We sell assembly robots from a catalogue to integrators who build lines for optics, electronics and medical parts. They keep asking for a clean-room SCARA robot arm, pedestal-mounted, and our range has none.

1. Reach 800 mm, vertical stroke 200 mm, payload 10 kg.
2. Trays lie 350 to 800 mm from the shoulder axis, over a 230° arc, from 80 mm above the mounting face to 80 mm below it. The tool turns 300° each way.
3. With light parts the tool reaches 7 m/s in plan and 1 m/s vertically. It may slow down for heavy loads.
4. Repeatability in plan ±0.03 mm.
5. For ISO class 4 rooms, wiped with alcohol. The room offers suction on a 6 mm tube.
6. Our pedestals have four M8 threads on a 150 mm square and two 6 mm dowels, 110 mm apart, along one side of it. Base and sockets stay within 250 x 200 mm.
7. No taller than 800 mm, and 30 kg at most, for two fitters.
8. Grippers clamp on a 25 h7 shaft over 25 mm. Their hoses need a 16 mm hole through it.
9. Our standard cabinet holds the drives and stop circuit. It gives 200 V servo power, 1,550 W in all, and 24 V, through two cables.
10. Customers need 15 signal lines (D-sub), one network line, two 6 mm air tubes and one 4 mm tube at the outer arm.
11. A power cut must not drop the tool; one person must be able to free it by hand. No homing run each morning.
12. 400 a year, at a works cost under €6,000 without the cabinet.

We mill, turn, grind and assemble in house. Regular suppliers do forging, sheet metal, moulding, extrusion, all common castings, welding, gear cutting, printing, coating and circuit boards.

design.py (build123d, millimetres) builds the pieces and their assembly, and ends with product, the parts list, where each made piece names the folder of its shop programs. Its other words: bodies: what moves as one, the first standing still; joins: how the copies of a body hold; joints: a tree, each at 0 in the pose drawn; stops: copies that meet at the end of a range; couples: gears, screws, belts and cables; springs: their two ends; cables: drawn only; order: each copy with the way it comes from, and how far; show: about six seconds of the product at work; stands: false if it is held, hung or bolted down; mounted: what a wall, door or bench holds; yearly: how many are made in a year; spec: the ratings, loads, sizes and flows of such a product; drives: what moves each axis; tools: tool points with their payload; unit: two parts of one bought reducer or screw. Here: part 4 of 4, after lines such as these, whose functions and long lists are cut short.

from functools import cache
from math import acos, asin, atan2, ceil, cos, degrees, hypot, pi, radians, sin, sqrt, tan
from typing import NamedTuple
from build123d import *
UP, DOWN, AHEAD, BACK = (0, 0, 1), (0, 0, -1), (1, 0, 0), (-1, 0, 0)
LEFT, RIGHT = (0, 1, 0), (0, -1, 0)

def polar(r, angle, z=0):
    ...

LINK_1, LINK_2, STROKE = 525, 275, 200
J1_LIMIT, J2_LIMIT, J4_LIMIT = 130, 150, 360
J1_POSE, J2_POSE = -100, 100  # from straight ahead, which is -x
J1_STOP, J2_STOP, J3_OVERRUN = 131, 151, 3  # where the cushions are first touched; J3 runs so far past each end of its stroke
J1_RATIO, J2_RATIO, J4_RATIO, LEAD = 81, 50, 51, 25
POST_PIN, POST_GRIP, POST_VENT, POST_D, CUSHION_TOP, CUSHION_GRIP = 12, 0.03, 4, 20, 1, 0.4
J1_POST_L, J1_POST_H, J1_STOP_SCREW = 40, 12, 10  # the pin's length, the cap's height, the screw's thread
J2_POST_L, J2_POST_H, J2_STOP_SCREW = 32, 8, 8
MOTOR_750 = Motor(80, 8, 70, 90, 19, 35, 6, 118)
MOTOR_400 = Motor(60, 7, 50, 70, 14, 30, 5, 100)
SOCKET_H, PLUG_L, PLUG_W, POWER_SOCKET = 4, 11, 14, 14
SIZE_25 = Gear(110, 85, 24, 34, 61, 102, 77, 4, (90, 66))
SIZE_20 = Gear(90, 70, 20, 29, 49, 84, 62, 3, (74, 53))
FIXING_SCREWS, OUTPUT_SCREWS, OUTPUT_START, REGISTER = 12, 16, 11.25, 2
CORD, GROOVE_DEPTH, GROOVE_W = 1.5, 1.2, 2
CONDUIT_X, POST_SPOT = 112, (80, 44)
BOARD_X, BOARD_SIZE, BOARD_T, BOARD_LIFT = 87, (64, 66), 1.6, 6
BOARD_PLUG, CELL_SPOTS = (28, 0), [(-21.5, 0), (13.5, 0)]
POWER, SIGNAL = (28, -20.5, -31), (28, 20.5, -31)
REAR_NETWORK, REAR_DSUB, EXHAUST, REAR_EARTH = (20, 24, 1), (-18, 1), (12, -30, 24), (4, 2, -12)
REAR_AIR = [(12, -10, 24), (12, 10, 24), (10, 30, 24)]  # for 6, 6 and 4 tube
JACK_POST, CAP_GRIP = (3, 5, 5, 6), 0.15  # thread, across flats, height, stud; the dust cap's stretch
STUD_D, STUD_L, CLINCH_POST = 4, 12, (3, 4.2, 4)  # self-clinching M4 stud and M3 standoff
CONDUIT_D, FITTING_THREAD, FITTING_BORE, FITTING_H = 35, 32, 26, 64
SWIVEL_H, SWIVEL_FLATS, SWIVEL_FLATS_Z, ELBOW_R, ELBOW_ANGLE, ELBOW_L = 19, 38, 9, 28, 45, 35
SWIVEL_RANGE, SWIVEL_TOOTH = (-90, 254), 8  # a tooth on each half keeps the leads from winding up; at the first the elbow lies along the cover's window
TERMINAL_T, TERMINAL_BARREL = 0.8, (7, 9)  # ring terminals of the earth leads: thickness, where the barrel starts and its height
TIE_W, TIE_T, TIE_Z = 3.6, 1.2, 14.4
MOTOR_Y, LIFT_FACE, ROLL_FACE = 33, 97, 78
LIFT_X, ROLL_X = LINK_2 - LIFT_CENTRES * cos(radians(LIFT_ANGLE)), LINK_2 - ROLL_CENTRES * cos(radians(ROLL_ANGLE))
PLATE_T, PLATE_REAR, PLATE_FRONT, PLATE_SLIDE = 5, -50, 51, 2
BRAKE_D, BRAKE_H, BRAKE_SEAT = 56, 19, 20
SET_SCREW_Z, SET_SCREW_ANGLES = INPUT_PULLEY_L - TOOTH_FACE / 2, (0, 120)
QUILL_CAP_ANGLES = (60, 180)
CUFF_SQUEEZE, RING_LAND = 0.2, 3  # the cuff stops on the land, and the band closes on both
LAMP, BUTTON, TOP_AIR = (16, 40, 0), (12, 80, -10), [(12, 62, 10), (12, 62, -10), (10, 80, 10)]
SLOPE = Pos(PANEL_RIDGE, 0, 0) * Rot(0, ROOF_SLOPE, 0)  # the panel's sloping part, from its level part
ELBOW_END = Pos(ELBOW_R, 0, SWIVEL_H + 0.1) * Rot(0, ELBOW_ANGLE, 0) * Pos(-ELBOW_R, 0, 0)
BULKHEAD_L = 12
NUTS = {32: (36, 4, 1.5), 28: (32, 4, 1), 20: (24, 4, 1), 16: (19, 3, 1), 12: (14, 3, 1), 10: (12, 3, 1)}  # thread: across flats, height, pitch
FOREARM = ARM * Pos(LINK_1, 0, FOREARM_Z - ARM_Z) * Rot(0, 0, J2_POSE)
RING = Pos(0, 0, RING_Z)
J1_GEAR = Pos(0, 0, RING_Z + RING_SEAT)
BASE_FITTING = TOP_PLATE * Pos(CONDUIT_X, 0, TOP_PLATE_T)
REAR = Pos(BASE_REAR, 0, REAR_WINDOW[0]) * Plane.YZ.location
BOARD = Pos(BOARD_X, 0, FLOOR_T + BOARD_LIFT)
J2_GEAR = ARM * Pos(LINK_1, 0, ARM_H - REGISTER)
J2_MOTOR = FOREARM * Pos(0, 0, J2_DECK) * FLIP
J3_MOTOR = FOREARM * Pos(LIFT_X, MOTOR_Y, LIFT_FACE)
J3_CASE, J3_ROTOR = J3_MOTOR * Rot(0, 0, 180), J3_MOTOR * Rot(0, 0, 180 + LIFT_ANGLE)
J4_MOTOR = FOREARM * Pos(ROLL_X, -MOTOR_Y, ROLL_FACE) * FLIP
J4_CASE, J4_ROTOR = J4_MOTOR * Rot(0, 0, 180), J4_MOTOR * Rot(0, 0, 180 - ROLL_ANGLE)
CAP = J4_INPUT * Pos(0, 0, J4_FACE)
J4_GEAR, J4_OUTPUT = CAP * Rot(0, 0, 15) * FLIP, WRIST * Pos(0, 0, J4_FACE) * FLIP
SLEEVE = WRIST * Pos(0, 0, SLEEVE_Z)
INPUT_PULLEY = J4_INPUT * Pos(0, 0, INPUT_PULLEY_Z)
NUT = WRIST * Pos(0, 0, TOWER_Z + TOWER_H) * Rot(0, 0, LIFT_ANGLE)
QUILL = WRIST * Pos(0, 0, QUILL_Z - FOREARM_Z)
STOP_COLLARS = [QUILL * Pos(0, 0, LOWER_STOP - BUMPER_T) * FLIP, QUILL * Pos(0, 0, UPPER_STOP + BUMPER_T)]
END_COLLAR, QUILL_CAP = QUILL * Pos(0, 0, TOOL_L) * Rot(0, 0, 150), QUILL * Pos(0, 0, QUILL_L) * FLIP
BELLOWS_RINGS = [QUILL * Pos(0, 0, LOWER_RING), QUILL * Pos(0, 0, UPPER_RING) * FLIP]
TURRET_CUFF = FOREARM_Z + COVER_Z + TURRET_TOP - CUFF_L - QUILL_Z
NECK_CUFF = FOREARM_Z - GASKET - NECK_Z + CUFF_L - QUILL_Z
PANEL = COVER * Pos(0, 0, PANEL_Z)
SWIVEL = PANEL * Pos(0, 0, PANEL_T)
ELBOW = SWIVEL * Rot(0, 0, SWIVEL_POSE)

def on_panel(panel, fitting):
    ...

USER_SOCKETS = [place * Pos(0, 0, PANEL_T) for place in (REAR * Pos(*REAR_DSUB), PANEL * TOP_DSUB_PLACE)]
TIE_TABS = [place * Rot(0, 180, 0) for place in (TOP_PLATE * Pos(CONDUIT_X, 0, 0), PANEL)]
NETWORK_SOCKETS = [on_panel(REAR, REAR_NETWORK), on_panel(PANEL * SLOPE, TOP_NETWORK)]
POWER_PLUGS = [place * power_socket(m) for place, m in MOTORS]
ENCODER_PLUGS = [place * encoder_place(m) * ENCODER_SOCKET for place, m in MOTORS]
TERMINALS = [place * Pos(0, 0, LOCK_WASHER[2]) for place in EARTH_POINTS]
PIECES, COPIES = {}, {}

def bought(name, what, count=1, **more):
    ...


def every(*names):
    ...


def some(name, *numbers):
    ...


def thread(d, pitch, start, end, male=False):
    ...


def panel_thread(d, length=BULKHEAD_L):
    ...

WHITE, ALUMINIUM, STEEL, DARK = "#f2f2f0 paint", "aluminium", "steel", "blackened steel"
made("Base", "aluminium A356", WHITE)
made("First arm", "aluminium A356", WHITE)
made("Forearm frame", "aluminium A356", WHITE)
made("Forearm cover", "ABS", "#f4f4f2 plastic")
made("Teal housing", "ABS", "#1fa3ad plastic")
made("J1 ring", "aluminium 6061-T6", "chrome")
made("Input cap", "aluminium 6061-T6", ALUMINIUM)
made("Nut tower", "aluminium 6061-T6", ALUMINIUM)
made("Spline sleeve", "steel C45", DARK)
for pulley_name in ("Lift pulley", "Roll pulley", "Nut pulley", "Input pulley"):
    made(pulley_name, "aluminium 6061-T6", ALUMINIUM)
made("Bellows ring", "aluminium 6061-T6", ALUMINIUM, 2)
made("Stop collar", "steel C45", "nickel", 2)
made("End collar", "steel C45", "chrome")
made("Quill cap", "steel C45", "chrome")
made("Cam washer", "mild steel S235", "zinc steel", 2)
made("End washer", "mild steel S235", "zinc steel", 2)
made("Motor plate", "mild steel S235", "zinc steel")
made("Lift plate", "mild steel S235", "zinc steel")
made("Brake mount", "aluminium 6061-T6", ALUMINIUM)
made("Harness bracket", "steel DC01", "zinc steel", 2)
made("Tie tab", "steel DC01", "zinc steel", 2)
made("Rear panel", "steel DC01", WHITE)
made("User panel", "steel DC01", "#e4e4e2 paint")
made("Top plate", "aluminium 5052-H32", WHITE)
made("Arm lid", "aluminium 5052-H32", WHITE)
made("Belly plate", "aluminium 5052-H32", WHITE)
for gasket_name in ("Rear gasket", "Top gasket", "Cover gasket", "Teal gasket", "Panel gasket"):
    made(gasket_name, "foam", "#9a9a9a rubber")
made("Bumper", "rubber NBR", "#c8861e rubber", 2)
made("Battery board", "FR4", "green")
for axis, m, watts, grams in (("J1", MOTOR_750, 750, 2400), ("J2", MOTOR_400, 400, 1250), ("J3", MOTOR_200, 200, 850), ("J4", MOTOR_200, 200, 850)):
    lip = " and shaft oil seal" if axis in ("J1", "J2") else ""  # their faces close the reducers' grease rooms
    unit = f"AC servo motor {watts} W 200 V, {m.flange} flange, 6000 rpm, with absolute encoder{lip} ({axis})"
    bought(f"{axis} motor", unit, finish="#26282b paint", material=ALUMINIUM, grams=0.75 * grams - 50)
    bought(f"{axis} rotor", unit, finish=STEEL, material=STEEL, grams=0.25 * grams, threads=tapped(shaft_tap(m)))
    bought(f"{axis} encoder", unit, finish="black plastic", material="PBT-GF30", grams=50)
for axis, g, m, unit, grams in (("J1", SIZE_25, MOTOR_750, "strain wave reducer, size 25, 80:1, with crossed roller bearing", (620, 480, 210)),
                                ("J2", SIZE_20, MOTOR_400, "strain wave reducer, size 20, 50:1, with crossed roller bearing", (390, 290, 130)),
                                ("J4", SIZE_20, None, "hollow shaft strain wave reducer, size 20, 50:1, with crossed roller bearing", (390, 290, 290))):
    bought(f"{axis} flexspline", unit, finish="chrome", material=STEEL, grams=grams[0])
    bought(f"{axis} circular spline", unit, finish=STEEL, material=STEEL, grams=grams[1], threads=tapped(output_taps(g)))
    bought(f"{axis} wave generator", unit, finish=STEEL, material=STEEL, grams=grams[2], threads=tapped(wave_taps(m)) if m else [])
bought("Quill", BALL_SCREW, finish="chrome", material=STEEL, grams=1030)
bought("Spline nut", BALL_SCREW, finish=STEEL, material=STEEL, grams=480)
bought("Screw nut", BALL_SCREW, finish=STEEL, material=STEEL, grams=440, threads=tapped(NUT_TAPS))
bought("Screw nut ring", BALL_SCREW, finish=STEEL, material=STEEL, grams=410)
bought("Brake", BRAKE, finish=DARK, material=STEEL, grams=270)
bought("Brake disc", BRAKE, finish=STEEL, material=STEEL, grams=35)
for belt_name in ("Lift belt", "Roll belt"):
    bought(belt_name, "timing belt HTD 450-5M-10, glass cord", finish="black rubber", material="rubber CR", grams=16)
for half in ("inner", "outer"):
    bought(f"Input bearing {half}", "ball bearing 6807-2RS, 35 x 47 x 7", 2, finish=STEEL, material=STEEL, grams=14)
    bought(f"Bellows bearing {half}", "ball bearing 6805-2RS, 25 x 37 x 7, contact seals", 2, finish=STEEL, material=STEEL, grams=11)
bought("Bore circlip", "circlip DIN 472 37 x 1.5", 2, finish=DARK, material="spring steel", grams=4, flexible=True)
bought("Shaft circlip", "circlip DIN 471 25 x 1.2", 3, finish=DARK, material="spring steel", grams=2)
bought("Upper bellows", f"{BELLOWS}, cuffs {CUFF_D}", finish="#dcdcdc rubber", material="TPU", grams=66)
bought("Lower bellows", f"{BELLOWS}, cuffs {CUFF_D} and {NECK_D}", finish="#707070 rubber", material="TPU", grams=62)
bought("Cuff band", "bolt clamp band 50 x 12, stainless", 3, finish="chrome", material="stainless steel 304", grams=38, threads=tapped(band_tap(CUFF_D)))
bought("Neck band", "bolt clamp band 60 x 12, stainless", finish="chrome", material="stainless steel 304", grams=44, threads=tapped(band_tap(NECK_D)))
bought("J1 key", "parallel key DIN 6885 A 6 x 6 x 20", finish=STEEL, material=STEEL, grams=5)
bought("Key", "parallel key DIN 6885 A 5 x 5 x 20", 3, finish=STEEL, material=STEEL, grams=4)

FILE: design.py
for seal_name, bore_d, count in (("J1 flexspline seal", SIZE_25.seals[0], 1), ("J1 output seal", SIZE_25.seals[1], 1), ("Flexspline seal", SIZE_20.seals[0], 2), ("Output seal", SIZE_20.seals[1], 2),
                                 ("J1 motor seal", MOTOR_750.pilot, 1), ("J2 motor seal", MOTOR_400.pilot, 1)):
    bought(seal_name, f"ORING {bore_d}x{CORD}", count, material="rubber NBR")
bought("Power plug", "keyed motor plug, 4 poles, 250 V 15 A", 4, finish="#d8741a plastic", material="PA6", grams=8)
bought("Encoder plug", "keyed encoder plug, 7 poles", 4, finish="#3c8a4a plastic", material="PA6", grams=8)
bought("Power receptacle", "circular panel receptacle M28, keyed, 23 poles, 250 V 13 A", finish="nickel", material="zinc", grams=70, threads=panel_thread(28))
bought("Signal receptacle", "circular panel receptacle M28, keyed, 26 poles, 60 V 3 A", finish="nickel", material="zinc", grams=70, threads=panel_thread(28))
bought("Network socket", "RJ45 panel coupler M20", 2, finish="#d0d0d0 plastic", material="PA6", grams=12, threads=panel_thread(20))
bought("Air union", "push-in bulkhead union M12 x 1 for 6 tube", 5, finish="nickel", material="brass", grams=16, threads=panel_thread(12))
bought("Small union", "push-in bulkhead union M10 x 1 for 4 tube", 2, finish="nickel", material="brass", grams=12, threads=panel_thread(10))
bought("User socket", "D-sub socket DA-15", 2, finish="nickel", material=STEEL, grams=10)
bought("Socket cap", "soft dust cap for a DA-15 socket", finish="#e6e6e6 rubber", material="TPE", grams=0.8)
bought("Jack post", "D-sub screw lock M3, 5 high", 4, finish="nickel", material="brass", grams=1, threads=[thread(3, 0.5, (0, 0, 0), (0, 0, -JACK_POST[3]), True)])
bought("Jack nut", "ISO4032 M3", 4)
bought("Brake button", "push button M12, 24 V 2 A", finish="#e6e6e6 plastic", material="PA6", grams=8, threads=panel_thread(12))
bought("Lamp", "LED dome lamp M16, 24 V 0.5 W", finish="white plastic", material="PC", grams=10, threads=panel_thread(16))
bought("Base fitting", "straight swivel conduit fitting NW29, M32 x 1.5", finish="black plastic", material="PA6", grams=22, threads=panel_thread(32, 10))
bought("Base swivel", "straight swivel conduit fitting NW29, M32 x 1.5", finish="black plastic", material="PA6", grams=23)
bought("Swivel base", "45 degree swivel conduit fitting NW29, M32 x 1.5", finish="black plastic", material="PA6", grams=18, threads=panel_thread(32, 10))
bought("Swivel elbow", "45 degree swivel conduit fitting NW29, M32 x 1.5", finish="black plastic", material="PA6", grams=32)
for nut_name, nut_d, count, grams in (("Fitting nut", 32, 2, 11), ("Receptacle nut", 28, 2, 9), ("Network nut", 20, 2, 6), ("Lamp nut", 16, 1, 2.8), ("Panel nut", 12, 6, 1.4), ("Small union nut", 10, 2, 1.2)):
    bought(nut_name, f"lock nut M{nut_d} x {NUTS[nut_d][2]}", count, finish="nickel", material="brass", grams=grams, threads=[thread(nut_d, NUTS[nut_d][2], (0, 0, 0), (0, 0, -NUTS[nut_d][1]))])
bought("Board standoff", "hexagon standoff M3 x 6, male and female", 4, finish="brass", material="brass", grams=1, threads=[thread(3, 0.5, (0, 0, BOARD_LIFT), (0, 0, 1)), thread(3, 0.5, (0, 0, 0), (0, 0, -6), True)])
for post_name, cushion_name, count, pin_l, cap_h in (("Stop post", "Stop cushion", 2, J1_POST_L, J1_POST_H), ("J2 stop post", "J2 stop cushion", 1, J2_POST_L, J2_POST_H)):
    bought(post_name, f"hardened dowel pin ISO 8734 {POST_PIN} m6 x {pin_l}", count, finish=STEEL, material=STEEL, grams=round(0.88 * pin_l))
    bought(cushion_name, f"polyurethane buffer cap {POST_D} x {cap_h} for a {POST_PIN} pin, 90 Shore A", count, finish="#e8e8e6 rubber", material="TPU", grams=round(0.26 * cap_h, 1))
bought("Earth terminal", "crimp ring terminal M4 for 2.5 mm2, upright barrel", 7, finish="nickel", material="copper", grams=1.4)
bought("Earth washer", "toothed lock washer DIN 6798 A 4.3", 7, finish="zinc steel", material="spring steel", grams=0.15)
bought("Stud", f"STUD M{STUD_D}x{STUD_L}", 7)
bought("Stud nut", "ISO4032 M4", 7)
bought("Panel standoff", "STANDOFF M3x4", 6)
bought("Limiter", "spacer sleeve 4.3 x 6 x 4", 8, finish="stainless steel", material="stainless steel 304", grams=0.4)
bought("Roof limiter", "spacer sleeve 3.2 x 4.5 x 3", 6, finish="stainless steel", material="stainless steel 304", grams=0.2)
bought("Flat washer", "ISO7089 M4", 8, finish="stainless steel")
bought("Plate washer", "ISO7089 M4", 6, finish="zinc steel")  # bridges each slot of the motor plates
bought("Cable tie", "cable tie 3.6 x 140", 2, finish="#e8e8e0 plastic", material="PA6", grams=0.6, flexible=True)
# screws and nuts are set with medium thread locker, which also seals the tapped holes that go through a wall; those of the earth terminals go in dry
STAINLESS = ("Rear panel screw", "Top plate screw", "Lid screw", "Belly screw", "End collar screw", "Quill cap screw", "Band screw", "Teal housing screw", "Cover screw", "Roof screw")
SCREW_FINISH = {**dict.fromkeys(STAINLESS, "stainless steel"), "J1 stop screw": "zinc steel", "J2 stop screw": "zinc steel"}
for screw_name, size, count in (
    ("Ring screw", "4762 M5x16", 8), ("J1 motor screw", "4762 M5x16", 4), ("J1 reducer screw", "4762 M4x30", FIXING_SCREWS), ("J1 output screw", "4762 M4x16", OUTPUT_SCREWS),
    ("Wave generator screw", "4762 M3x10", 6), ("Shaft screw", "4762 M4x12", 4), ("Board screw", "4762 M3x6", 4), ("Rear panel screw", "7380 M4x8", 6),
    ("Top plate screw", "7380 M4x10", 4), ("Lid screw", "10642 M3x8", 4), ("Belly screw", "7380 M4x8", 4), ("J1 stop screw", "4762 M10x25", 2),
    ("J2 stop screw", "4762 M8x16", 2), ("J2 reducer screw", "4762 M3x25", FIXING_SCREWS), ("J2 output screw", "4762 M3x16", OUTPUT_SCREWS),
    ("J2 motor screw", "4762 M5x14", 4), ("J4 reducer screw", "4762 M3x30", FIXING_SCREWS), ("J4 output screw", "4762 M3x20", OUTPUT_SCREWS), ("Spline nut screw", "4762 M5x10", 4),
    ("Set screw", "4026 M3x4", 2), ("Belt motor screw", "4762 M5x12", 5), ("Plate screw", "4762 M4x12", 6), ("Tension screw", "4762 M4x16", 2), ("Tower screw", "4762 M4x35", 4),
    ("Nut ring screw", "4762 M5x16", 6), ("Nut pulley screw", "4762 M5x14", 6), ("Mount screw", "4762 M5x20", 3), ("Quill cap screw", "4026 M4x8", 2), ("Brake screw", "4762 M4x25", 3),
    ("Stop collar screw", "4762 M4x12", 2), ("End collar screw", "4762 M3x10", 1), ("Band screw", "4762 M4x12", 4), ("Teal housing screw", "4762 M4x10", 4), ("Bracket screw", "4762 M4x8", 4),
    ("Cover screw", "4762 M4x12", 4), ("Roof screw", "7380 M3x6", 6), ("Earth screw", "4762 M4x8", 4),
):
    bought(screw_name, f"ISO{size}", count, **({"finish": SCREW_FINISH[screw_name]} if screw_name in SCREW_FINISH else {}))

BODIES = {
    "J1 rotor": every("J1 rotor", "J1 key", "J1 wave generator") + ["Cam washer-1", "Shaft screw-1", *some("Wave generator screw", 1, 2, 3)],
    "first arm": every("First arm", "J1 circular spline", "J1 output seal", "J1 output screw", "Arm lid", "Lid screw", "Belly plate", "Belly screw", "J1 stop screw", "J2 stop screw", "J2 flexspline", "J2 reducer screw") + ["Flexspline seal-1"],
    "forearm": every("Forearm frame", "J2 circular spline", "J2 stop post", "J2 stop cushion", "J2 output screw", "J2 motor", "J2 encoder", "J2 motor screw", "J4 flexspline", "Input cap", "J4 reducer screw", "Roll belt", "J4 motor", "J4 encoder",
                     "Motor plate", "Belt motor screw", "Plate washer", "Plate screw", "Tension screw", "Nut tower", "Tower screw", "Screw nut ring", "Nut ring screw", "Lift belt", "J3 motor", "J3 encoder", "Lift plate", "Brake mount",
                     "Mount screw", "Brake", "Brake screw", "Lower bellows", "Upper bellows", "Neck band", "Teal housing", "Teal housing screw", "Harness bracket", "Bracket screw", "Cover gasket",
                     "Forearm cover", "Cover screw", "Limiter", "Flat washer", "Teal gasket", "User panel", "Panel standoff", "Panel gasket", "Roof limiter", "Roof screw", "Socket cap", "Brake button", "Lamp", "Lamp nut", "Swivel base", "J2 motor seal")
    + ["Earth screw-3", "Earth screw-4", "Output seal-1", "Flexspline seal-2", "Input bearing outer-1", "Cuff band-2", "Network socket-2", "Network nut-2", "User socket-2", "Fitting nut-2"]
    + ["Tie tab-2", "Cable tie-2", "Small union-2", "Small union nut-2"] + some("Earth terminal", 3, 4, 7) + some("Earth washer", 3, 4, 7) + every("Stud")[2:] + every("Stud nut")[2:]
    + some("Power plug", 2, 3, 4) + some("Encoder plug", 2, 3, 4) + some("Band screw", 2, 4) + some("Air union", 4, 5) + some("Panel nut", 4, 5, 6) + some("Jack post", 3, 4) + some("Jack nut", 3, 4),
    "J2 rotor": every("J2 rotor", "J2 wave generator") + ["Key-1", "Cam washer-2", "Shaft screw-2", *some("Wave generator screw", 4, 5, 6)],
    "J3 rotor": every("J3 rotor", "Lift pulley", "Brake disc") + ["Key-2", "End washer-1", "Shaft screw-3"],
    "screw nut": every("Screw nut", "Nut pulley", "Nut pulley screw"),
    "J4 rotor": every("J4 rotor", "Roll pulley") + ["Key-3", "End washer-2", "Shaft screw-4"],
    "J4 input": every("J4 wave generator", "Input bearing inner", "Input pulley", "Set screw"),
    "spindle": every("J4 circular spline", "Spline sleeve", "J4 output screw", "Spline nut", "Spline nut screw") + ["Output seal-2", "Input bearing outer-2"],
    "quill": every("Quill", "Stop collar", "Stop collar screw", "Bumper", "End collar", "End collar screw", "Quill cap", "Quill cap screw", "Bellows bearing inner", "Shaft circlip"),
    "lower ring": ["Bellows ring-1", "Bellows bearing outer-1", "Bore circlip-1", "Cuff band-1", "Band screw-1"],
    "upper ring": ["Bellows ring-2", "Bellows bearing outer-2", "Bore circlip-2", "Cuff band-3", "Band screw-3"],
    "elbow": ["Swivel elbow-1"],
    "base swivel": ["Base swivel-1"],
}


def at(place, *point):
    return [round(v, 3) for v in (place * Pos(*point or (0, 0, 0))).position]


def toward(place, way):
    return [round(v, 5) for v in ((place * Pos(way)).position - place.position).normalized()]


def hinge(name, on, moves, place, **more):
    return {"name": name, "type": "hinge", "on": on, "moves": moves, "at": at(place), "axis": UP, **more}


def put(copies, way=UP, travel=60):
    return {"put": [copies] if isinstance(copies, str) else copies, "from": way, "travel": travel}


def first(*copies):
    return {"put": list(copies)}


def group(name, steps, way=UP, travel=200):
    return [{"group": name, "steps": steps}, put(f"@{name}", way, travel)]


def motor(axis):
    return first(f"{axis} motor-1", f"{axis} rotor-1", f"{axis} encoder-1")


def plugs(k):
    return put([f"Power plug-{k}", f"Encoder plug-{k}"], toward(POWER_PLUGS[k - 1], AHEAD), 8)


def circlip(k):
    return {"put": [f"Shaft circlip-{k}"], "in_place": "opened"}


def stop_collar(k, way, travel, clip):
    """The collar with its bumper, pushed back against its circlip and clamped there."""
    return [*group(f"stop {k}", [first(f"Stop collar-{k}"), put(f"Bumper-{k}", tuple(-v for v in way), 10)], way, travel), circlip(clip), put(f"Stop collar screw-{k}", toward(STOP_COLLARS[k - 1], LEFT), 30)]


def bellows_ring(k, way):
    return [first(f"Bellows ring-{k}"), put([f"Bellows bearing inner-{k}", f"Bellows bearing outer-{k}"], way, 20), put(f"Bore circlip-{k}", way, 20)]


def earth_screws(travel, *numbers):
    return [put(some(name, *numbers), UP, travel) for name in ("Earth washer", "Earth terminal", "Earth screw")]


def earth_stud(k, way, *under):
    """A plate's earth: the stud, and from the other side what lies under the toothed washer, the washer, the terminal and the nut."""
    return [put(f"Stud-{k}", [-v for v in way], 15), *[put(copy, way, 15) for copy in (*under, f"Earth washer-{k + 4}", f"Earth terminal-{k + 4}", f"Stud nut-{k}")]]


def conduit_end(k, *fitting):
    """The tab on its stud, the nut slid under its tongue, the fitting screwed into that nut, and the tie."""
    return [*earth_stud(k + 1, DOWN, f"Tie tab-{k}"), put(f"Fitting nut-{k}", toward(TIE_TABS[k - 1], BACK), 45), put(list(fitting), UP, 20), {"put": [f"Cable tie-{k}"], "in_place": "tied"}]


NORMAL, SIDEWAYS = toward(PANEL * SLOPE, UP), toward(FOREARM, LEFT)
UNDER = [-v for v in NORMAL]
ORDER = [
    first("Base-1"), put(every("Board standoff"), UP, 170), *earth_screws(170, 1, 2),
    {"put": ["Battery board-1"], "path": [[0, 0, 30], [100, 0, 0]]}, put(every("Board screw"), UP, 170), put(every("Stop post")),
    *group("J1 drive", [
        motor("J1"), put("J1 key-1", AHEAD, 10), put("J1 motor seal-1"), put("J1 ring-1"), put(every("J1 motor screw"), DOWN, 130),
        put("J1 flexspline seal-1"), put(["J1 flexspline-1", "J1 circular spline-1"]), put(every("J1 reducer screw")),
        put("J1 wave generator-1"), put("Cam washer-1"), put(["Shaft screw-1", *some("Wave generator screw", 1, 2, 3)]), put("J1 output seal-1")]),  # the oval cam enters at the toothed end
    put(every("Ring screw")), plugs(1), put("Top gasket-1"),
    *group("top plate", [first("Top plate-1"), *conduit_end(1, "Base fitting-1", "Base swivel-1")]), put(every("Top plate screw", "Stop cushion")), put("Rear gasket-1", AHEAD),
    *group("rear panel", [
        first("Rear panel-1"), put("User socket-1", AHEAD), put(some("Jack post", 1, 2), AHEAD), put(some("Jack nut", 1, 2), BACK), *earth_stud(1, BACK),
        put([*every("Power receptacle", "Signal receptacle"), "Network socket-1", "Small union-1", *some("Air union", 1, 2, 3)], AHEAD),
        put([*every("Receptacle nut"), "Network nut-1", "Small union nut-1", *some("Panel nut", 1, 2, 3)], BACK)], AHEAD, 60),
    put(every("Rear panel screw"), AHEAD),
    *group("arm", [first("First arm-1"), put("Belly plate-1", DOWN), put(every("Belly screw", "J1 stop screw"), DOWN), put(every("J2 stop screw"))]),
    put(every("J1 output screw")), put("Arm lid-1"), put(every("Lid screw")),
    put("Flexspline seal-1"), put(["J2 flexspline-1", "J2 circular spline-1"]), put(every("J2 reducer screw")), put("Output seal-1"),
    *group("frame", [first("Forearm frame-1"), put("J2 stop post-1", DOWN), put("J2 stop cushion-1", DOWN), *earth_screws(60, 3, 4), put(every("Tension screw"), toward(FOREARM, AHEAD), 20)]),
    put([*every("J2 output screw"), "J2 motor seal-1"], UP, 100),
    *group("J2 drive", [motor("J2"), put("Key-1", toward(J2_MOTOR, AHEAD), 10), put("J2 wave generator-1", DOWN), put("Cam washer-2", DOWN), put(["Shaft screw-2", *some("Wave generator screw", 4, 5, 6)], DOWN)]),
    put(every("J2 motor screw"), UP, 120), plugs(2),
    *group("J4 gear", [
        first("J4 flexspline-1", "J4 circular spline-1", "J4 wave generator-1"), put("Output seal-2", DOWN), put(["Input bearing inner-2", "Input bearing outer-2"], DOWN), put("Spline sleeve-1", DOWN),
        put(every("J4 output screw"), DOWN), put("Flexspline seal-2"), put(["Input bearing inner-1", "Input bearing outer-1"]), put("Input cap-1"), put("Input pulley-1"),
        *[put(f"Set screw-{k + 1}", toward(INPUT_PULLEY, polar(1, a)), 15) for k, a in enumerate(SET_SCREW_ANGLES)]]),
    put(every("J4 reducer screw"), UP, 100), put("Roll belt-1", UP, 80),
    *group("J4 drive", [motor("J4"), put("Key-3", toward(J4_ROTOR, AHEAD), 10), put("Motor plate-1", DOWN), put(some("Belt motor screw", 2, 3, 4, 5), UP, 90), put("Roll pulley-1", DOWN), put("End washer-2", DOWN), put("Shaft screw-4", DOWN)]),
    put(some("Plate washer", 4, 5, 6), UP, 100), put(some("Plate screw", 4, 5, 6), UP, 100), plugs(4), put("Nut tower-1", UP, 100), put(every("Tower screw"), UP, 80),
    # the quill comes up from below in its spline nut; the screw nut is run on to it from a transfer sleeve on the journal
    *group("quill", [first("Quill-1"), put("Spline nut-1", UP, 520)], DOWN, 470), put(every("Spline nut screw"), DOWN, 80),
    {**put(["Screw nut ring-1", "Screw nut-1"], UP, 15 * LEAD), "lead": LEAD, "at": at(NUT)}, put(every("Nut ring screw")),
    *group("J3 drive", [
        motor("J3"), put("Key-2", toward(J3_ROTOR, AHEAD), 10), put("Lift plate-1"), put("Belt motor screw-1", DOWN, 90), put("Lift pulley-1"), put("Lift belt-1"), put("Brake mount-1"), put(every("Mount screw"), DOWN, 90),
        put(["Brake-1", "Brake disc-1"]), put([*every("Brake screw"), "End washer-1"]), put("Shaft screw-3"), plugs(3)], UP, 420),
    put(some("Plate washer", 1, 2, 3)), put(some("Plate screw", 1, 2, 3)), put("Nut pulley-1", UP, 340), put(every("Nut pulley screw")),
    *stop_collar(1, DOWN, 100, 1), *stop_collar(2, UP, 150, 3),
    put("Teal gasket-1", DOWN, 180), put("Teal housing-1", DOWN, 180), put(every("Limiter")[4:], DOWN), put(every("Flat washer")[4:], DOWN), put(every("Teal housing screw"), DOWN),
    put("Cover gasket-1", UP, 400), put(every("Limiter")[:4], UP, 20),
    *group("user panel", [
        first("User panel-1"), put(every("Stud")[3:], UP, 15), put(some("Panel standoff", 1, 2), DOWN, 10), put(some("Panel standoff", 3, 4, 5, 6), UNDER, 10),
        *conduit_end(2, "Swivel base-1", "Swivel elbow-1"), put("Panel gasket-1", NORMAL, 10),
        put(["Lamp-1", "Brake button-1", "Small union-2", *some("Air union", 4, 5)], UP, 20), put(["Network socket-2", "User socket-2"], NORMAL, 25),
        put(["Lamp nut-1", "Small union nut-2", *some("Panel nut", 4, 5, 6)], DOWN, 20), put(["Socket cap-1", *some("Jack post", 3, 4)], NORMAL, 15), put(["Network nut-2", *some("Jack nut", 3, 4)], UNDER, 20),
        put(every("Harness bracket"), DOWN, 20), put(every("Stud nut")[3:], DOWN, 15)]),
    put(every("Bracket screw"), UP, 190),
    put("Forearm cover-1", UP, 400),  # down the conduit, with the elbow swung along its window
    put(every("Flat washer")[:4], UP, 150), put(every("Cover screw"), UP, 150),
    *[step for name in ("Roof limiter", "Roof screw") for step in (put(some(name, 1, 2), UP, 12), put(some(name, 3, 4, 5, 6), NORMAL, 15))],
    *group("lower bellows", [first("Lower bellows-1"), put("Neck band-1", UP, 20), put("Cuff band-1", DOWN, 20)], DOWN, 130),
    *group("lower ring", bellows_ring(1, DOWN), DOWN), put("End collar-1", DOWN), put("End collar screw-1", toward(END_COLLAR, LEFT), 30),
    *group("upper bellows", [first("Upper bellows-1"), put("Cuff band-2", DOWN, 20), put("Cuff band-3", UP, 20)], UP, 300),
    *group("upper ring", [*bellows_ring(2, UP), put("Quill cap-1"), circlip(2)]), *[put(f"Quill cap screw-{k + 1}", toward(QUILL_CAP, polar(1, a)), 15) for k, a in enumerate(QUILL_CAP_ANGLES)],
    put(every("Band screw"), SIDEWAYS, 20),
]

# The conduit's line from the base's swivel to the swivel elbow (body, point, heading); without its corrugations
CONDUIT = [("base swivel", at(BASE_FITTING, 0, 0, FITTING_H - 19), UP), ("base", (109, 2, 295), UP), ("base", (103, -23, 435), UP), ("first arm", (97, 220, 610), LEFT), ("first arm", (94, 400, 562), (0, 0.9, -0.43)),
           ("elbow", at(ELBOW * ELBOW_END, 0, 0, ELBOW_L), toward(ELBOW * ELBOW_END, DOWN)), ("elbow", at(ELBOW * ELBOW_END, 0, 0, ELBOW_L - 19), toward(ELBOW * ELBOW_END, DOWN))]
BUNDLE = [("base", at(TIE_TABS[0], 0, 0, TIE_Z + TIE_W), UP), ("base", *CONDUIT[0][1:]), *CONDUIT[1:], ("elbow", at(ELBOW * ELBOW_END), toward(ELBOW * ELBOW_END, DOWN)), ("elbow", at(ELBOW, 0, 0, SWIVEL_H), DOWN), ("forearm", at(TIE_TABS[1], 0, 0, TIE_Z + TIE_W), DOWN)]
LOOP_R = 21  # the leads of the rear panel and the top plate's earth have a loop in the base, so that each can be drawn 120 off to reach the cells, plugs and nuts
STRANDS = [polar(9.8, 36 * k) for k in range(10)] + [polar(3.2, 120 * k) for k in range(3)]


def strand(k):
    """The way of one lead through the conduit, beside the others."""
    across, inward, _ = STRANDS[k]
    return [[body, list(Vector(point) + Vector(across, 0, 0) + Vector(way).cross(Vector(AHEAD)).normalized() * inward), list(way)] for body, point, way in BUNDLE]


def in_base(point, way):
    return ["base", list(point), list(way)]


def in_forearm(point, way):
    return ["forearm", at(FOREARM, *point), toward(FOREARM, way)]


def end(body, place, point, way):
    return [body, at(place, *point), toward(place, way)]


def from_rear(fitting, x=0, y=0):
    return end("base", on_panel(REAR, fitting), (x, y, -BULKHEAD_L), DOWN)


def low_loop(start, y, k):
    """From a receptacle forward in that lane, up beside the J1 motor and back into the conduit."""
    x, low = 78, 44
    return [start, in_base((x, y, low), BACK), in_base((x - LOOP_R, y, low + LOOP_R), UP), *strand(k)]


def high_loop(start, y, k):
    """From a socket or union down into a bight in that lane, and up into the conduit."""
    x, _, z = start[1]
    low = z - LOOP_R
    return [start, in_base((x - LOOP_R, (start[1][1] + y) / 2, low), DOWN), in_base((x - 2 * LOOP_R, y, low - LOOP_R), BACK), in_base((x - 3 * LOOP_R, y, low), UP), *strand(k)]


def full_loop(start, y, plug):
    """From a receptacle once round in that lane, and into a plug of J1."""
    x, low, z = 84, 46, plug.position.Z
    return [start, in_base((x, y, low), BACK), *[in_base((x - LOOP_R, y, level + LOOP_R), UP) for level in (low, z)], in_base((x, y, z + 2 * LOOP_R), AHEAD), in_base((x + LOOP_R, y / 2, z + LOOP_R), DOWN),
            in_base((x, 0, z), BACK), into_plug("base", plug)]


def earth_loop(start, finish):
    """From the top plate's stud once round beside the wall, and down to the base's floor."""
    x, y, z = 90, 49, 100
    return [start, in_base((82, 28, 124), (-0.5, 0.5, -0.7)), in_base((x - LOOP_R, y - 3, z), DOWN), in_base((x, y, z - LOOP_R), AHEAD), in_base((x + LOOP_R, y + 1, z), UP),
            in_base((x, y + 3, z + LOOP_R), BACK), in_base((x - 2 * LOOP_R, y + 3, z - LOOP_R), DOWN), in_base((42, 44, 44), (-0.2, -0.5, -0.8)), finish]


def into_plug(body, place):
    return end(body, place, (PLUG_L, 0, 0), BACK)


def onto_plug(place):
    return end("forearm", place, (PLUG_L - 3.5, 0, -PLUG_W / 2), UP)


def under_panel(fitting, x=0):
    return end("forearm", on_panel(PANEL, fitting), (x, 0, -BULKHEAD_L), UP)


def terminal(body, k, way):
    return end(body, TERMINALS[k], (TERMINAL_BARREL[0], 0, TERMINAL_BARREL[1]), way)


def lead(d, colour, *points):
    return {"d": d, "finish": colour, "through": list(points)}


ORANGE, GREEN, GREY, BLUE, YELLOW = "#d8741a rubber", "#3c8a4a rubber", "#707478 rubber", "#3a78c8 plastic", "#b4c81e rubber"

# The leads are tied into a bundle at both ends of the conduit and twist along it; their ties on the harness brackets are left out
# Supply, all from the controller cabinet, which also holds the drives, their overload protection and the two-channel stop circuit:
#   servo power, 3 x 200 V by the power receptacle: J1 4.2 A (13 A peak), J2 2.8 A (8.5), J3 and J4 1.5 A (4.5); one orange 4 x 0.75 mm2 lead to each motor, on 16 poles with their earths
#   earth, on 3 poles of the power receptacle: a yellow 2.5 mm2 lead each to the base, the forearm frame and the rear panel; from a second screw in each casting
#     one more to the stud of the top plate or the user panel and its tie tab; every pole and every terminal takes one conductor
#   24 V 0.5 A on its last 4 poles: one grey lead with 24 V, 0 V, brake and lamp lines to the button's terminals, and on to the J3 brake and the lamp;
#     the button lies in parallel with the controller's brake output; a stop cuts servo power and that output, and the brake closes
#   5 V 0.6 A by the signal receptacle: one green lead to each encoder
#   3.6 V 0.2 mA from the two lithium cells on the battery board, each behind its fuse and diode: a grey lead to the signal receptacle, where it joins the four encoder leads
#   the user's 15 lines, network and three air tubes run from the rear panel to the user panel; the fourth rear union draws air out of the body
CABLES = [
    lead(CONDUIT_D, "#1c1c1c plastic", *[[body, list(point), list(way)] for body, point, way in CONDUIT]),
    lead(6, ORANGE, *full_loop(from_rear(POWER, 8, -2), -7, POWER_PLUGS[0])),
    lead(5, GREEN, *full_loop(from_rear(SIGNAL, -7, -2), 9, ENCODER_PLUGS[0])),
    lead(3, GREY, end("base", BOARD, (*BOARD_PLUG, BOARD_T), UP), in_base((102, 6, 37), (-0.9, 0.4, 0)), in_base((62, 14, 37), BACK), in_base((48, 28, 37), LEFT), in_base((62, 42, 37), AHEAD),
         end("base", on_panel(REAR, SIGNAL), (0, -8, -BULKHEAD_L), UP)),
    lead(6, ORANGE, *low_loop(from_rear(POWER, -8, -2), -46, 7), in_forearm((11, -7, 158), (0.7, 0.2, -0.6)), in_forearm((43, -1, 124), (0.1, 0, -1)), onto_plug(POWER_PLUGS[1])),
    lead(6, ORANGE, *low_loop(from_rear(POWER, 4, 6), -25, 8), in_forearm((21, -15, 144), (0.8, 0, -0.6)), in_forearm((59, 2, 106), (0, 0.2, -1)), in_forearm((54, 18, 78), (0.1, 0.6, -0.8)), into_plug("forearm", POWER_PLUGS[2])),
    lead(6, ORANGE, *low_loop(from_rear(POWER, -4, 6), -39, 6), in_forearm((33, -18, 145), (0.9, -0.3, -0.3)), into_plug("forearm", POWER_PLUGS[3])),
    lead(4, GREY, *low_loop(from_rear(POWER, 2, -2), -20, 12), in_forearm((45, -4, 160), AHEAD), under_panel(BUTTON, -2)),
    lead(5, GREEN, *low_loop(from_rear(SIGNAL, 7, -2), 44, 1), onto_plug(ENCODER_PLUGS[1])),
    lead(5, GREEN, *low_loop(from_rear(SIGNAL, 4, 6), 37, 2), in_forearm((28, 18, 146), (1, 0.2, -0.4)), in_forearm((56, 34, 100), DOWN), in_forearm((55, 34, 66), DOWN), in_forearm((71, 33, 37), (0.9, 0, -0.4)), into_plug("forearm", ENCODER_PLUGS[2])),
    lead(5, GREEN, *low_loop(from_rear(SIGNAL, -4, 6), 21, 10), in_forearm((40, -12, 148), (0.9, -0.3, 0)), into_plug("forearm", ENCODER_PLUGS[3])),
    lead(6, GREY, *high_loop(from_rear((0, *REAR_DSUB)), -14, 0), in_forearm((35, 2, 150), AHEAD), in_forearm((85, 0, 152), AHEAD), end("forearm", USER_SOCKETS[1], (0, 0, -BULKHEAD_L), UP)),
    lead(5, "#d8c81e rubber", *high_loop(from_rear(REAR_NETWORK), 27, 11), in_forearm((45, 6, 155), AHEAD), in_forearm((122, 1, 150), AHEAD), end("forearm", NETWORK_SOCKETS[1], (0, 0, -BULKHEAD_L), UP)),
    lead(6, BLUE, *high_loop(from_rear(REAR_AIR[0]), -14, 5), in_forearm((22, -3, 154), (0.85, -0.15, -0.5)), in_forearm((49, -8, 155), (0.85, -0.15, 0.5)), under_panel(TOP_AIR[1])),
    lead(6, BLUE, *high_loop(from_rear(REAR_AIR[1]), 15, 4), in_forearm((21, 3, 154), (0.85, 0.15, -0.5)), in_forearm((49, 8, 155), (0.85, 0.15, 0.5)), under_panel(TOP_AIR[0])),
    lead(4, BLUE, *high_loop(from_rear(REAR_AIR[2]), 32, 3), in_forearm((44, 14, 153), AHEAD), under_panel(TOP_AIR[2])),
    lead(3, YELLOW, from_rear(POWER, -3, -8), in_base((80, -46, 30), BACK), in_base((6, -48, 30), BACK), in_base((-8, -34, 30), LEFT), in_base((8, -22, 32), AHEAD), terminal("base", 1, DOWN)),
    lead(3, YELLOW, *low_loop(from_rear(POWER, -2.5, -2), -32, 9), in_forearm((30, -22, 142), (0.7, -0.2, -0.7)), in_forearm((44, -26, 100), DOWN), terminal("forearm", 3, DOWN)),
    lead(3, YELLOW, from_rear(POWER, 9, 4), in_base((115, -13.5, 56), BACK), in_base((105, -4.8, 61), (0, 0.87, 0.5)), in_base((115, 4, 66), AHEAD), terminal("base", 4, DOWN)),
    lead(3, YELLOW, *earth_loop(terminal("base", 5, UP), terminal("base", 0, DOWN))),
    lead(3, YELLOW, terminal("forearm", 6, UP), in_forearm((10, 28, 142), (0.9, 0.1, -0.4)), in_forearm((44, 28, 104), DOWN), terminal("forearm", 2, DOWN)),
    lead(3, GREY, end("forearm", on_panel(PANEL, BUTTON), (3, 0, -BULKHEAD_L), DOWN), in_forearm((82, 14, 148), (0, 0.6, -0.8)), in_forearm((LIFT_X - BRAKE_D / 2, MOTOR_Y, LIFT_FACE + PLATE_T + BRAKE_SEAT + 12), AHEAD)),
    lead(2, GREY, end("forearm", on_panel(PANEL, BUTTON), (0, 3, -BULKHEAD_L), DOWN), in_forearm((60, -2, 172), BACK), under_panel(LAMP)),
]


def conduit_heading(j1):
    """From the base's fitting to the J2 axis."""
    x, y, _ = polar(LINK_1, 180 + J1_POSE + j1)
    return degrees(atan2(y, x - CONDUIT_X)) % 360


def pose(j1, j2, j3, j4, seconds):
    """The bellows keep their rings from turning; the conduit keeps the elbow looking at the base, and turns the base's swivel with its arch."""
    arch = round(conduit_heading(j1) - conduit_heading(0), 1)
    return {"move": {"J1": j1, "J2": j2, "J3": j3, "J4": j4, "lower ring": -j4, "upper ring": -j4, "swivel": -j2, "base swivel": arch}, "seconds": seconds}


product = {
    "name": "Cleanroom SCARA robot, 800 mm, 10 kg",
    "yearly": 400,
    "pieces": PIECES,
    "bodies": {"base": ["Base-1"], **BODIES},

    "joins": [
        ["J1 key-1", "J1 rotor-1", "press"], *[[f"Key-{k}", f"J{k + 1} rotor-1", "press"] for k in (1, 2, 3)], *[[ring, "J4 wave generator-1", "press"] for ring in every("Input bearing inner")],
        # each plug is held by a latch of its own
        *[[f"Power plug-{k}", f"J{k} motor-1", "press"] for k in (1, 2, 3, 4)], *[[f"Encoder plug-{k}", f"J{k} encoder-1", "press"] for k in (1, 2, 3, 4)],
        # studs and standoffs are clinched into their panels before the powder coat
        ["Stud-1", "Rear panel-1", "press"], ["Stud-2", "Top plate-1", "press"], *[[copy, "User panel-1", "press"] for copy in every("Stud", "Panel standoff")[2:]],
        *[[post, "Base-1", "press"] for post in every("Stop post")], ["J2 stop post-1", "Forearm frame-1", "press"],
        *[[*pair, "press"] for pair in zip(every("Stop cushion", "J2 stop cushion"), every("Stop post", "J2 stop post"))], ["Socket cap-1", "User socket-2", "press"], *[[f"Cable tie-{k}", f"Tie tab-{k}", "tie"] for k in (1, 2)],
        ["Top gasket-1", "Base-1", "glue"], ["Rear gasket-1", "Base-1", "glue"], ["Panel gasket-1", "User panel-1", "glue"],
        *[[collar, "Quill-1", "clamp"] for collar in every("Stop collar", "End collar")], *[[f"Bumper-{k}", f"Stop collar-{k}", "glue"] for k in (1, 2)],
        ["Cuff band-2", "Upper bellows-1", "clamp"], ["Neck band-1", "Lower bellows-1", "clamp"], ["Cuff band-1", "Bellows ring-1", "clamp"], ["Cuff band-3", "Bellows ring-2", "clamp"],
    ],
    "joints": [
        hinge("J1", "base", "first arm", J1_GEAR, range=[-J1_LIMIT - J1_POSE, J1_LIMIT - J1_POSE]),
        hinge("J2", "first arm", "forearm", J2_GEAR, range=[-J2_LIMIT - J2_POSE, J2_LIMIT - J2_POSE]),
        hinge("J4", "forearm", "spindle", J4_OUTPUT, range=[-J4_LIMIT, J4_LIMIT]),
        {"name": "J3", "type": "slide", "on": "spindle", "moves": "quill", "at": at(SLEEVE), "axis": UP, "range": [-STROKE, 0]},
        hinge("J1 rotor", "base", "J1 rotor", RING), hinge("J2 rotor", "forearm", "J2 rotor", J2_MOTOR), hinge("J3 rotor", "forearm", "J3 rotor", J3_MOTOR), hinge("J4 rotor", "forearm", "J4 rotor", J4_MOTOR),
        hinge("screw nut", "forearm", "screw nut", NUT), hinge("J4 input", "forearm", "J4 input", CAP),
        hinge("lower ring", "quill", "lower ring", BELLOWS_RINGS[0]), hinge("upper ring", "quill", "upper ring", BELLOWS_RINGS[1]),
        hinge("swivel", "forearm", "elbow", SWIVEL, range=SWIVEL_RANGE, holds_by="load"),  # the conduit turns it and holds it
        hinge("base swivel", "base", "base swivel", BASE_FITTING, holds_by="load"),
    ],
    "stops": [{"joint": "J3", "at": J3_OVERRUN, "between": ["Bumper-1", "Spline nut-1"]}, {"joint": "J3", "at": -STROKE - J3_OVERRUN, "between": ["Bumper-2", "Nut pulley-1"]}],
    "couples": [
        {"follows": "J1 rotor", "drive": "J1", "ratio": J1_RATIO, "between": ["J1 wave generator-1", "J1 circular spline-1"], "unit": True},
        {"follows": "J2 rotor", "drive": "J2", "ratio": J2_RATIO, "between": ["J2 wave generator-1", "J2 circular spline-1"], "unit": True},
        {"follows": "J4 input", "drive": "J4", "ratio": J4_RATIO, "between": ["J4 wave generator-1", "J4 circular spline-1"], "unit": True},
        {"follows": "J4 rotor", "drive": "J4 input", "between": ["Roll pulley-1", "Input pulley-1"], "belt": "Roll belt-1"},
        # to keep the height the nut also turns with J4, turn for turn, which its drive's "with" says and this ratio doesn't
        {"follows": "screw nut", "drive": "J3", "ratio": -360 / LEAD, "between": ["Screw nut-1", "Quill-1"], "unit": True},
        {"follows": "J3 rotor", "drive": "screw nut", "between": ["Lift pulley-1", "Nut pulley-1"], "belt": "Lift belt-1"},
    ],
    # each figure is that axis's own; the controller scales speed and acceleration to payload and reach, within the reducers' torques and their bearings' moments
    "drives": [
        {"joint": "J1", "by": ["J1 motor-1", "J1 rotor-1"], "rated": 82, "peak": 178, "speed": 330},
        {"joint": "J2", "by": ["J2 motor-1", "J2 rotor-1"], "rated": 33, "peak": 73, "speed": 720},
        {"joint": "J3", "by": ["J3 motor-1", "J3 rotor-1"], "rated": 280, "peak": 830, "speed": 1120, "brake": True, "with": "J4"},
        {"joint": "J4", "by": ["J4 motor-1", "J4 rotor-1"], "rated": 16, "peak": 48, "speed": 705},
    ],
    "tools": [{"on": "Quill-1", "at": at(QUILL), "payload_kg": 10}],
    "springs": [{"copy": "Lower bellows-1", "from": ["forearm", at(QUILL, 0, 0, NECK_CUFF)], "to": ["lower ring", at(BELLOWS_RINGS[0], 0, 0, RING_LAND)]},
                {"copy": "Upper bellows-1", "from": ["forearm", at(QUILL, 0, 0, TURRET_CUFF)], "to": ["upper ring", at(BELLOWS_RINGS[1], 0, 0, RING_LAND)]}],
    "cables": CABLES,
    "order": ORDER,
    "show": [pose(25, -45, 0, 0, 0.8), pose(25, -45, -90, 0, 0.5), pose(25, -45, 0, 0, 0.5), pose(135, -165, 0, 180, 1.4), pose(135, -165, -95, 180, 0.5), pose(135, -165, -95, 360, 0.5), pose(135, -165, 0, 360, 0.5), pose(0, 0, 0, 0, 1.4)],
    "stands": False,
    "mounted": ["Base-1"],
    "spec": {"grams": 25000, "volts": 200, "watts": 1550},
}
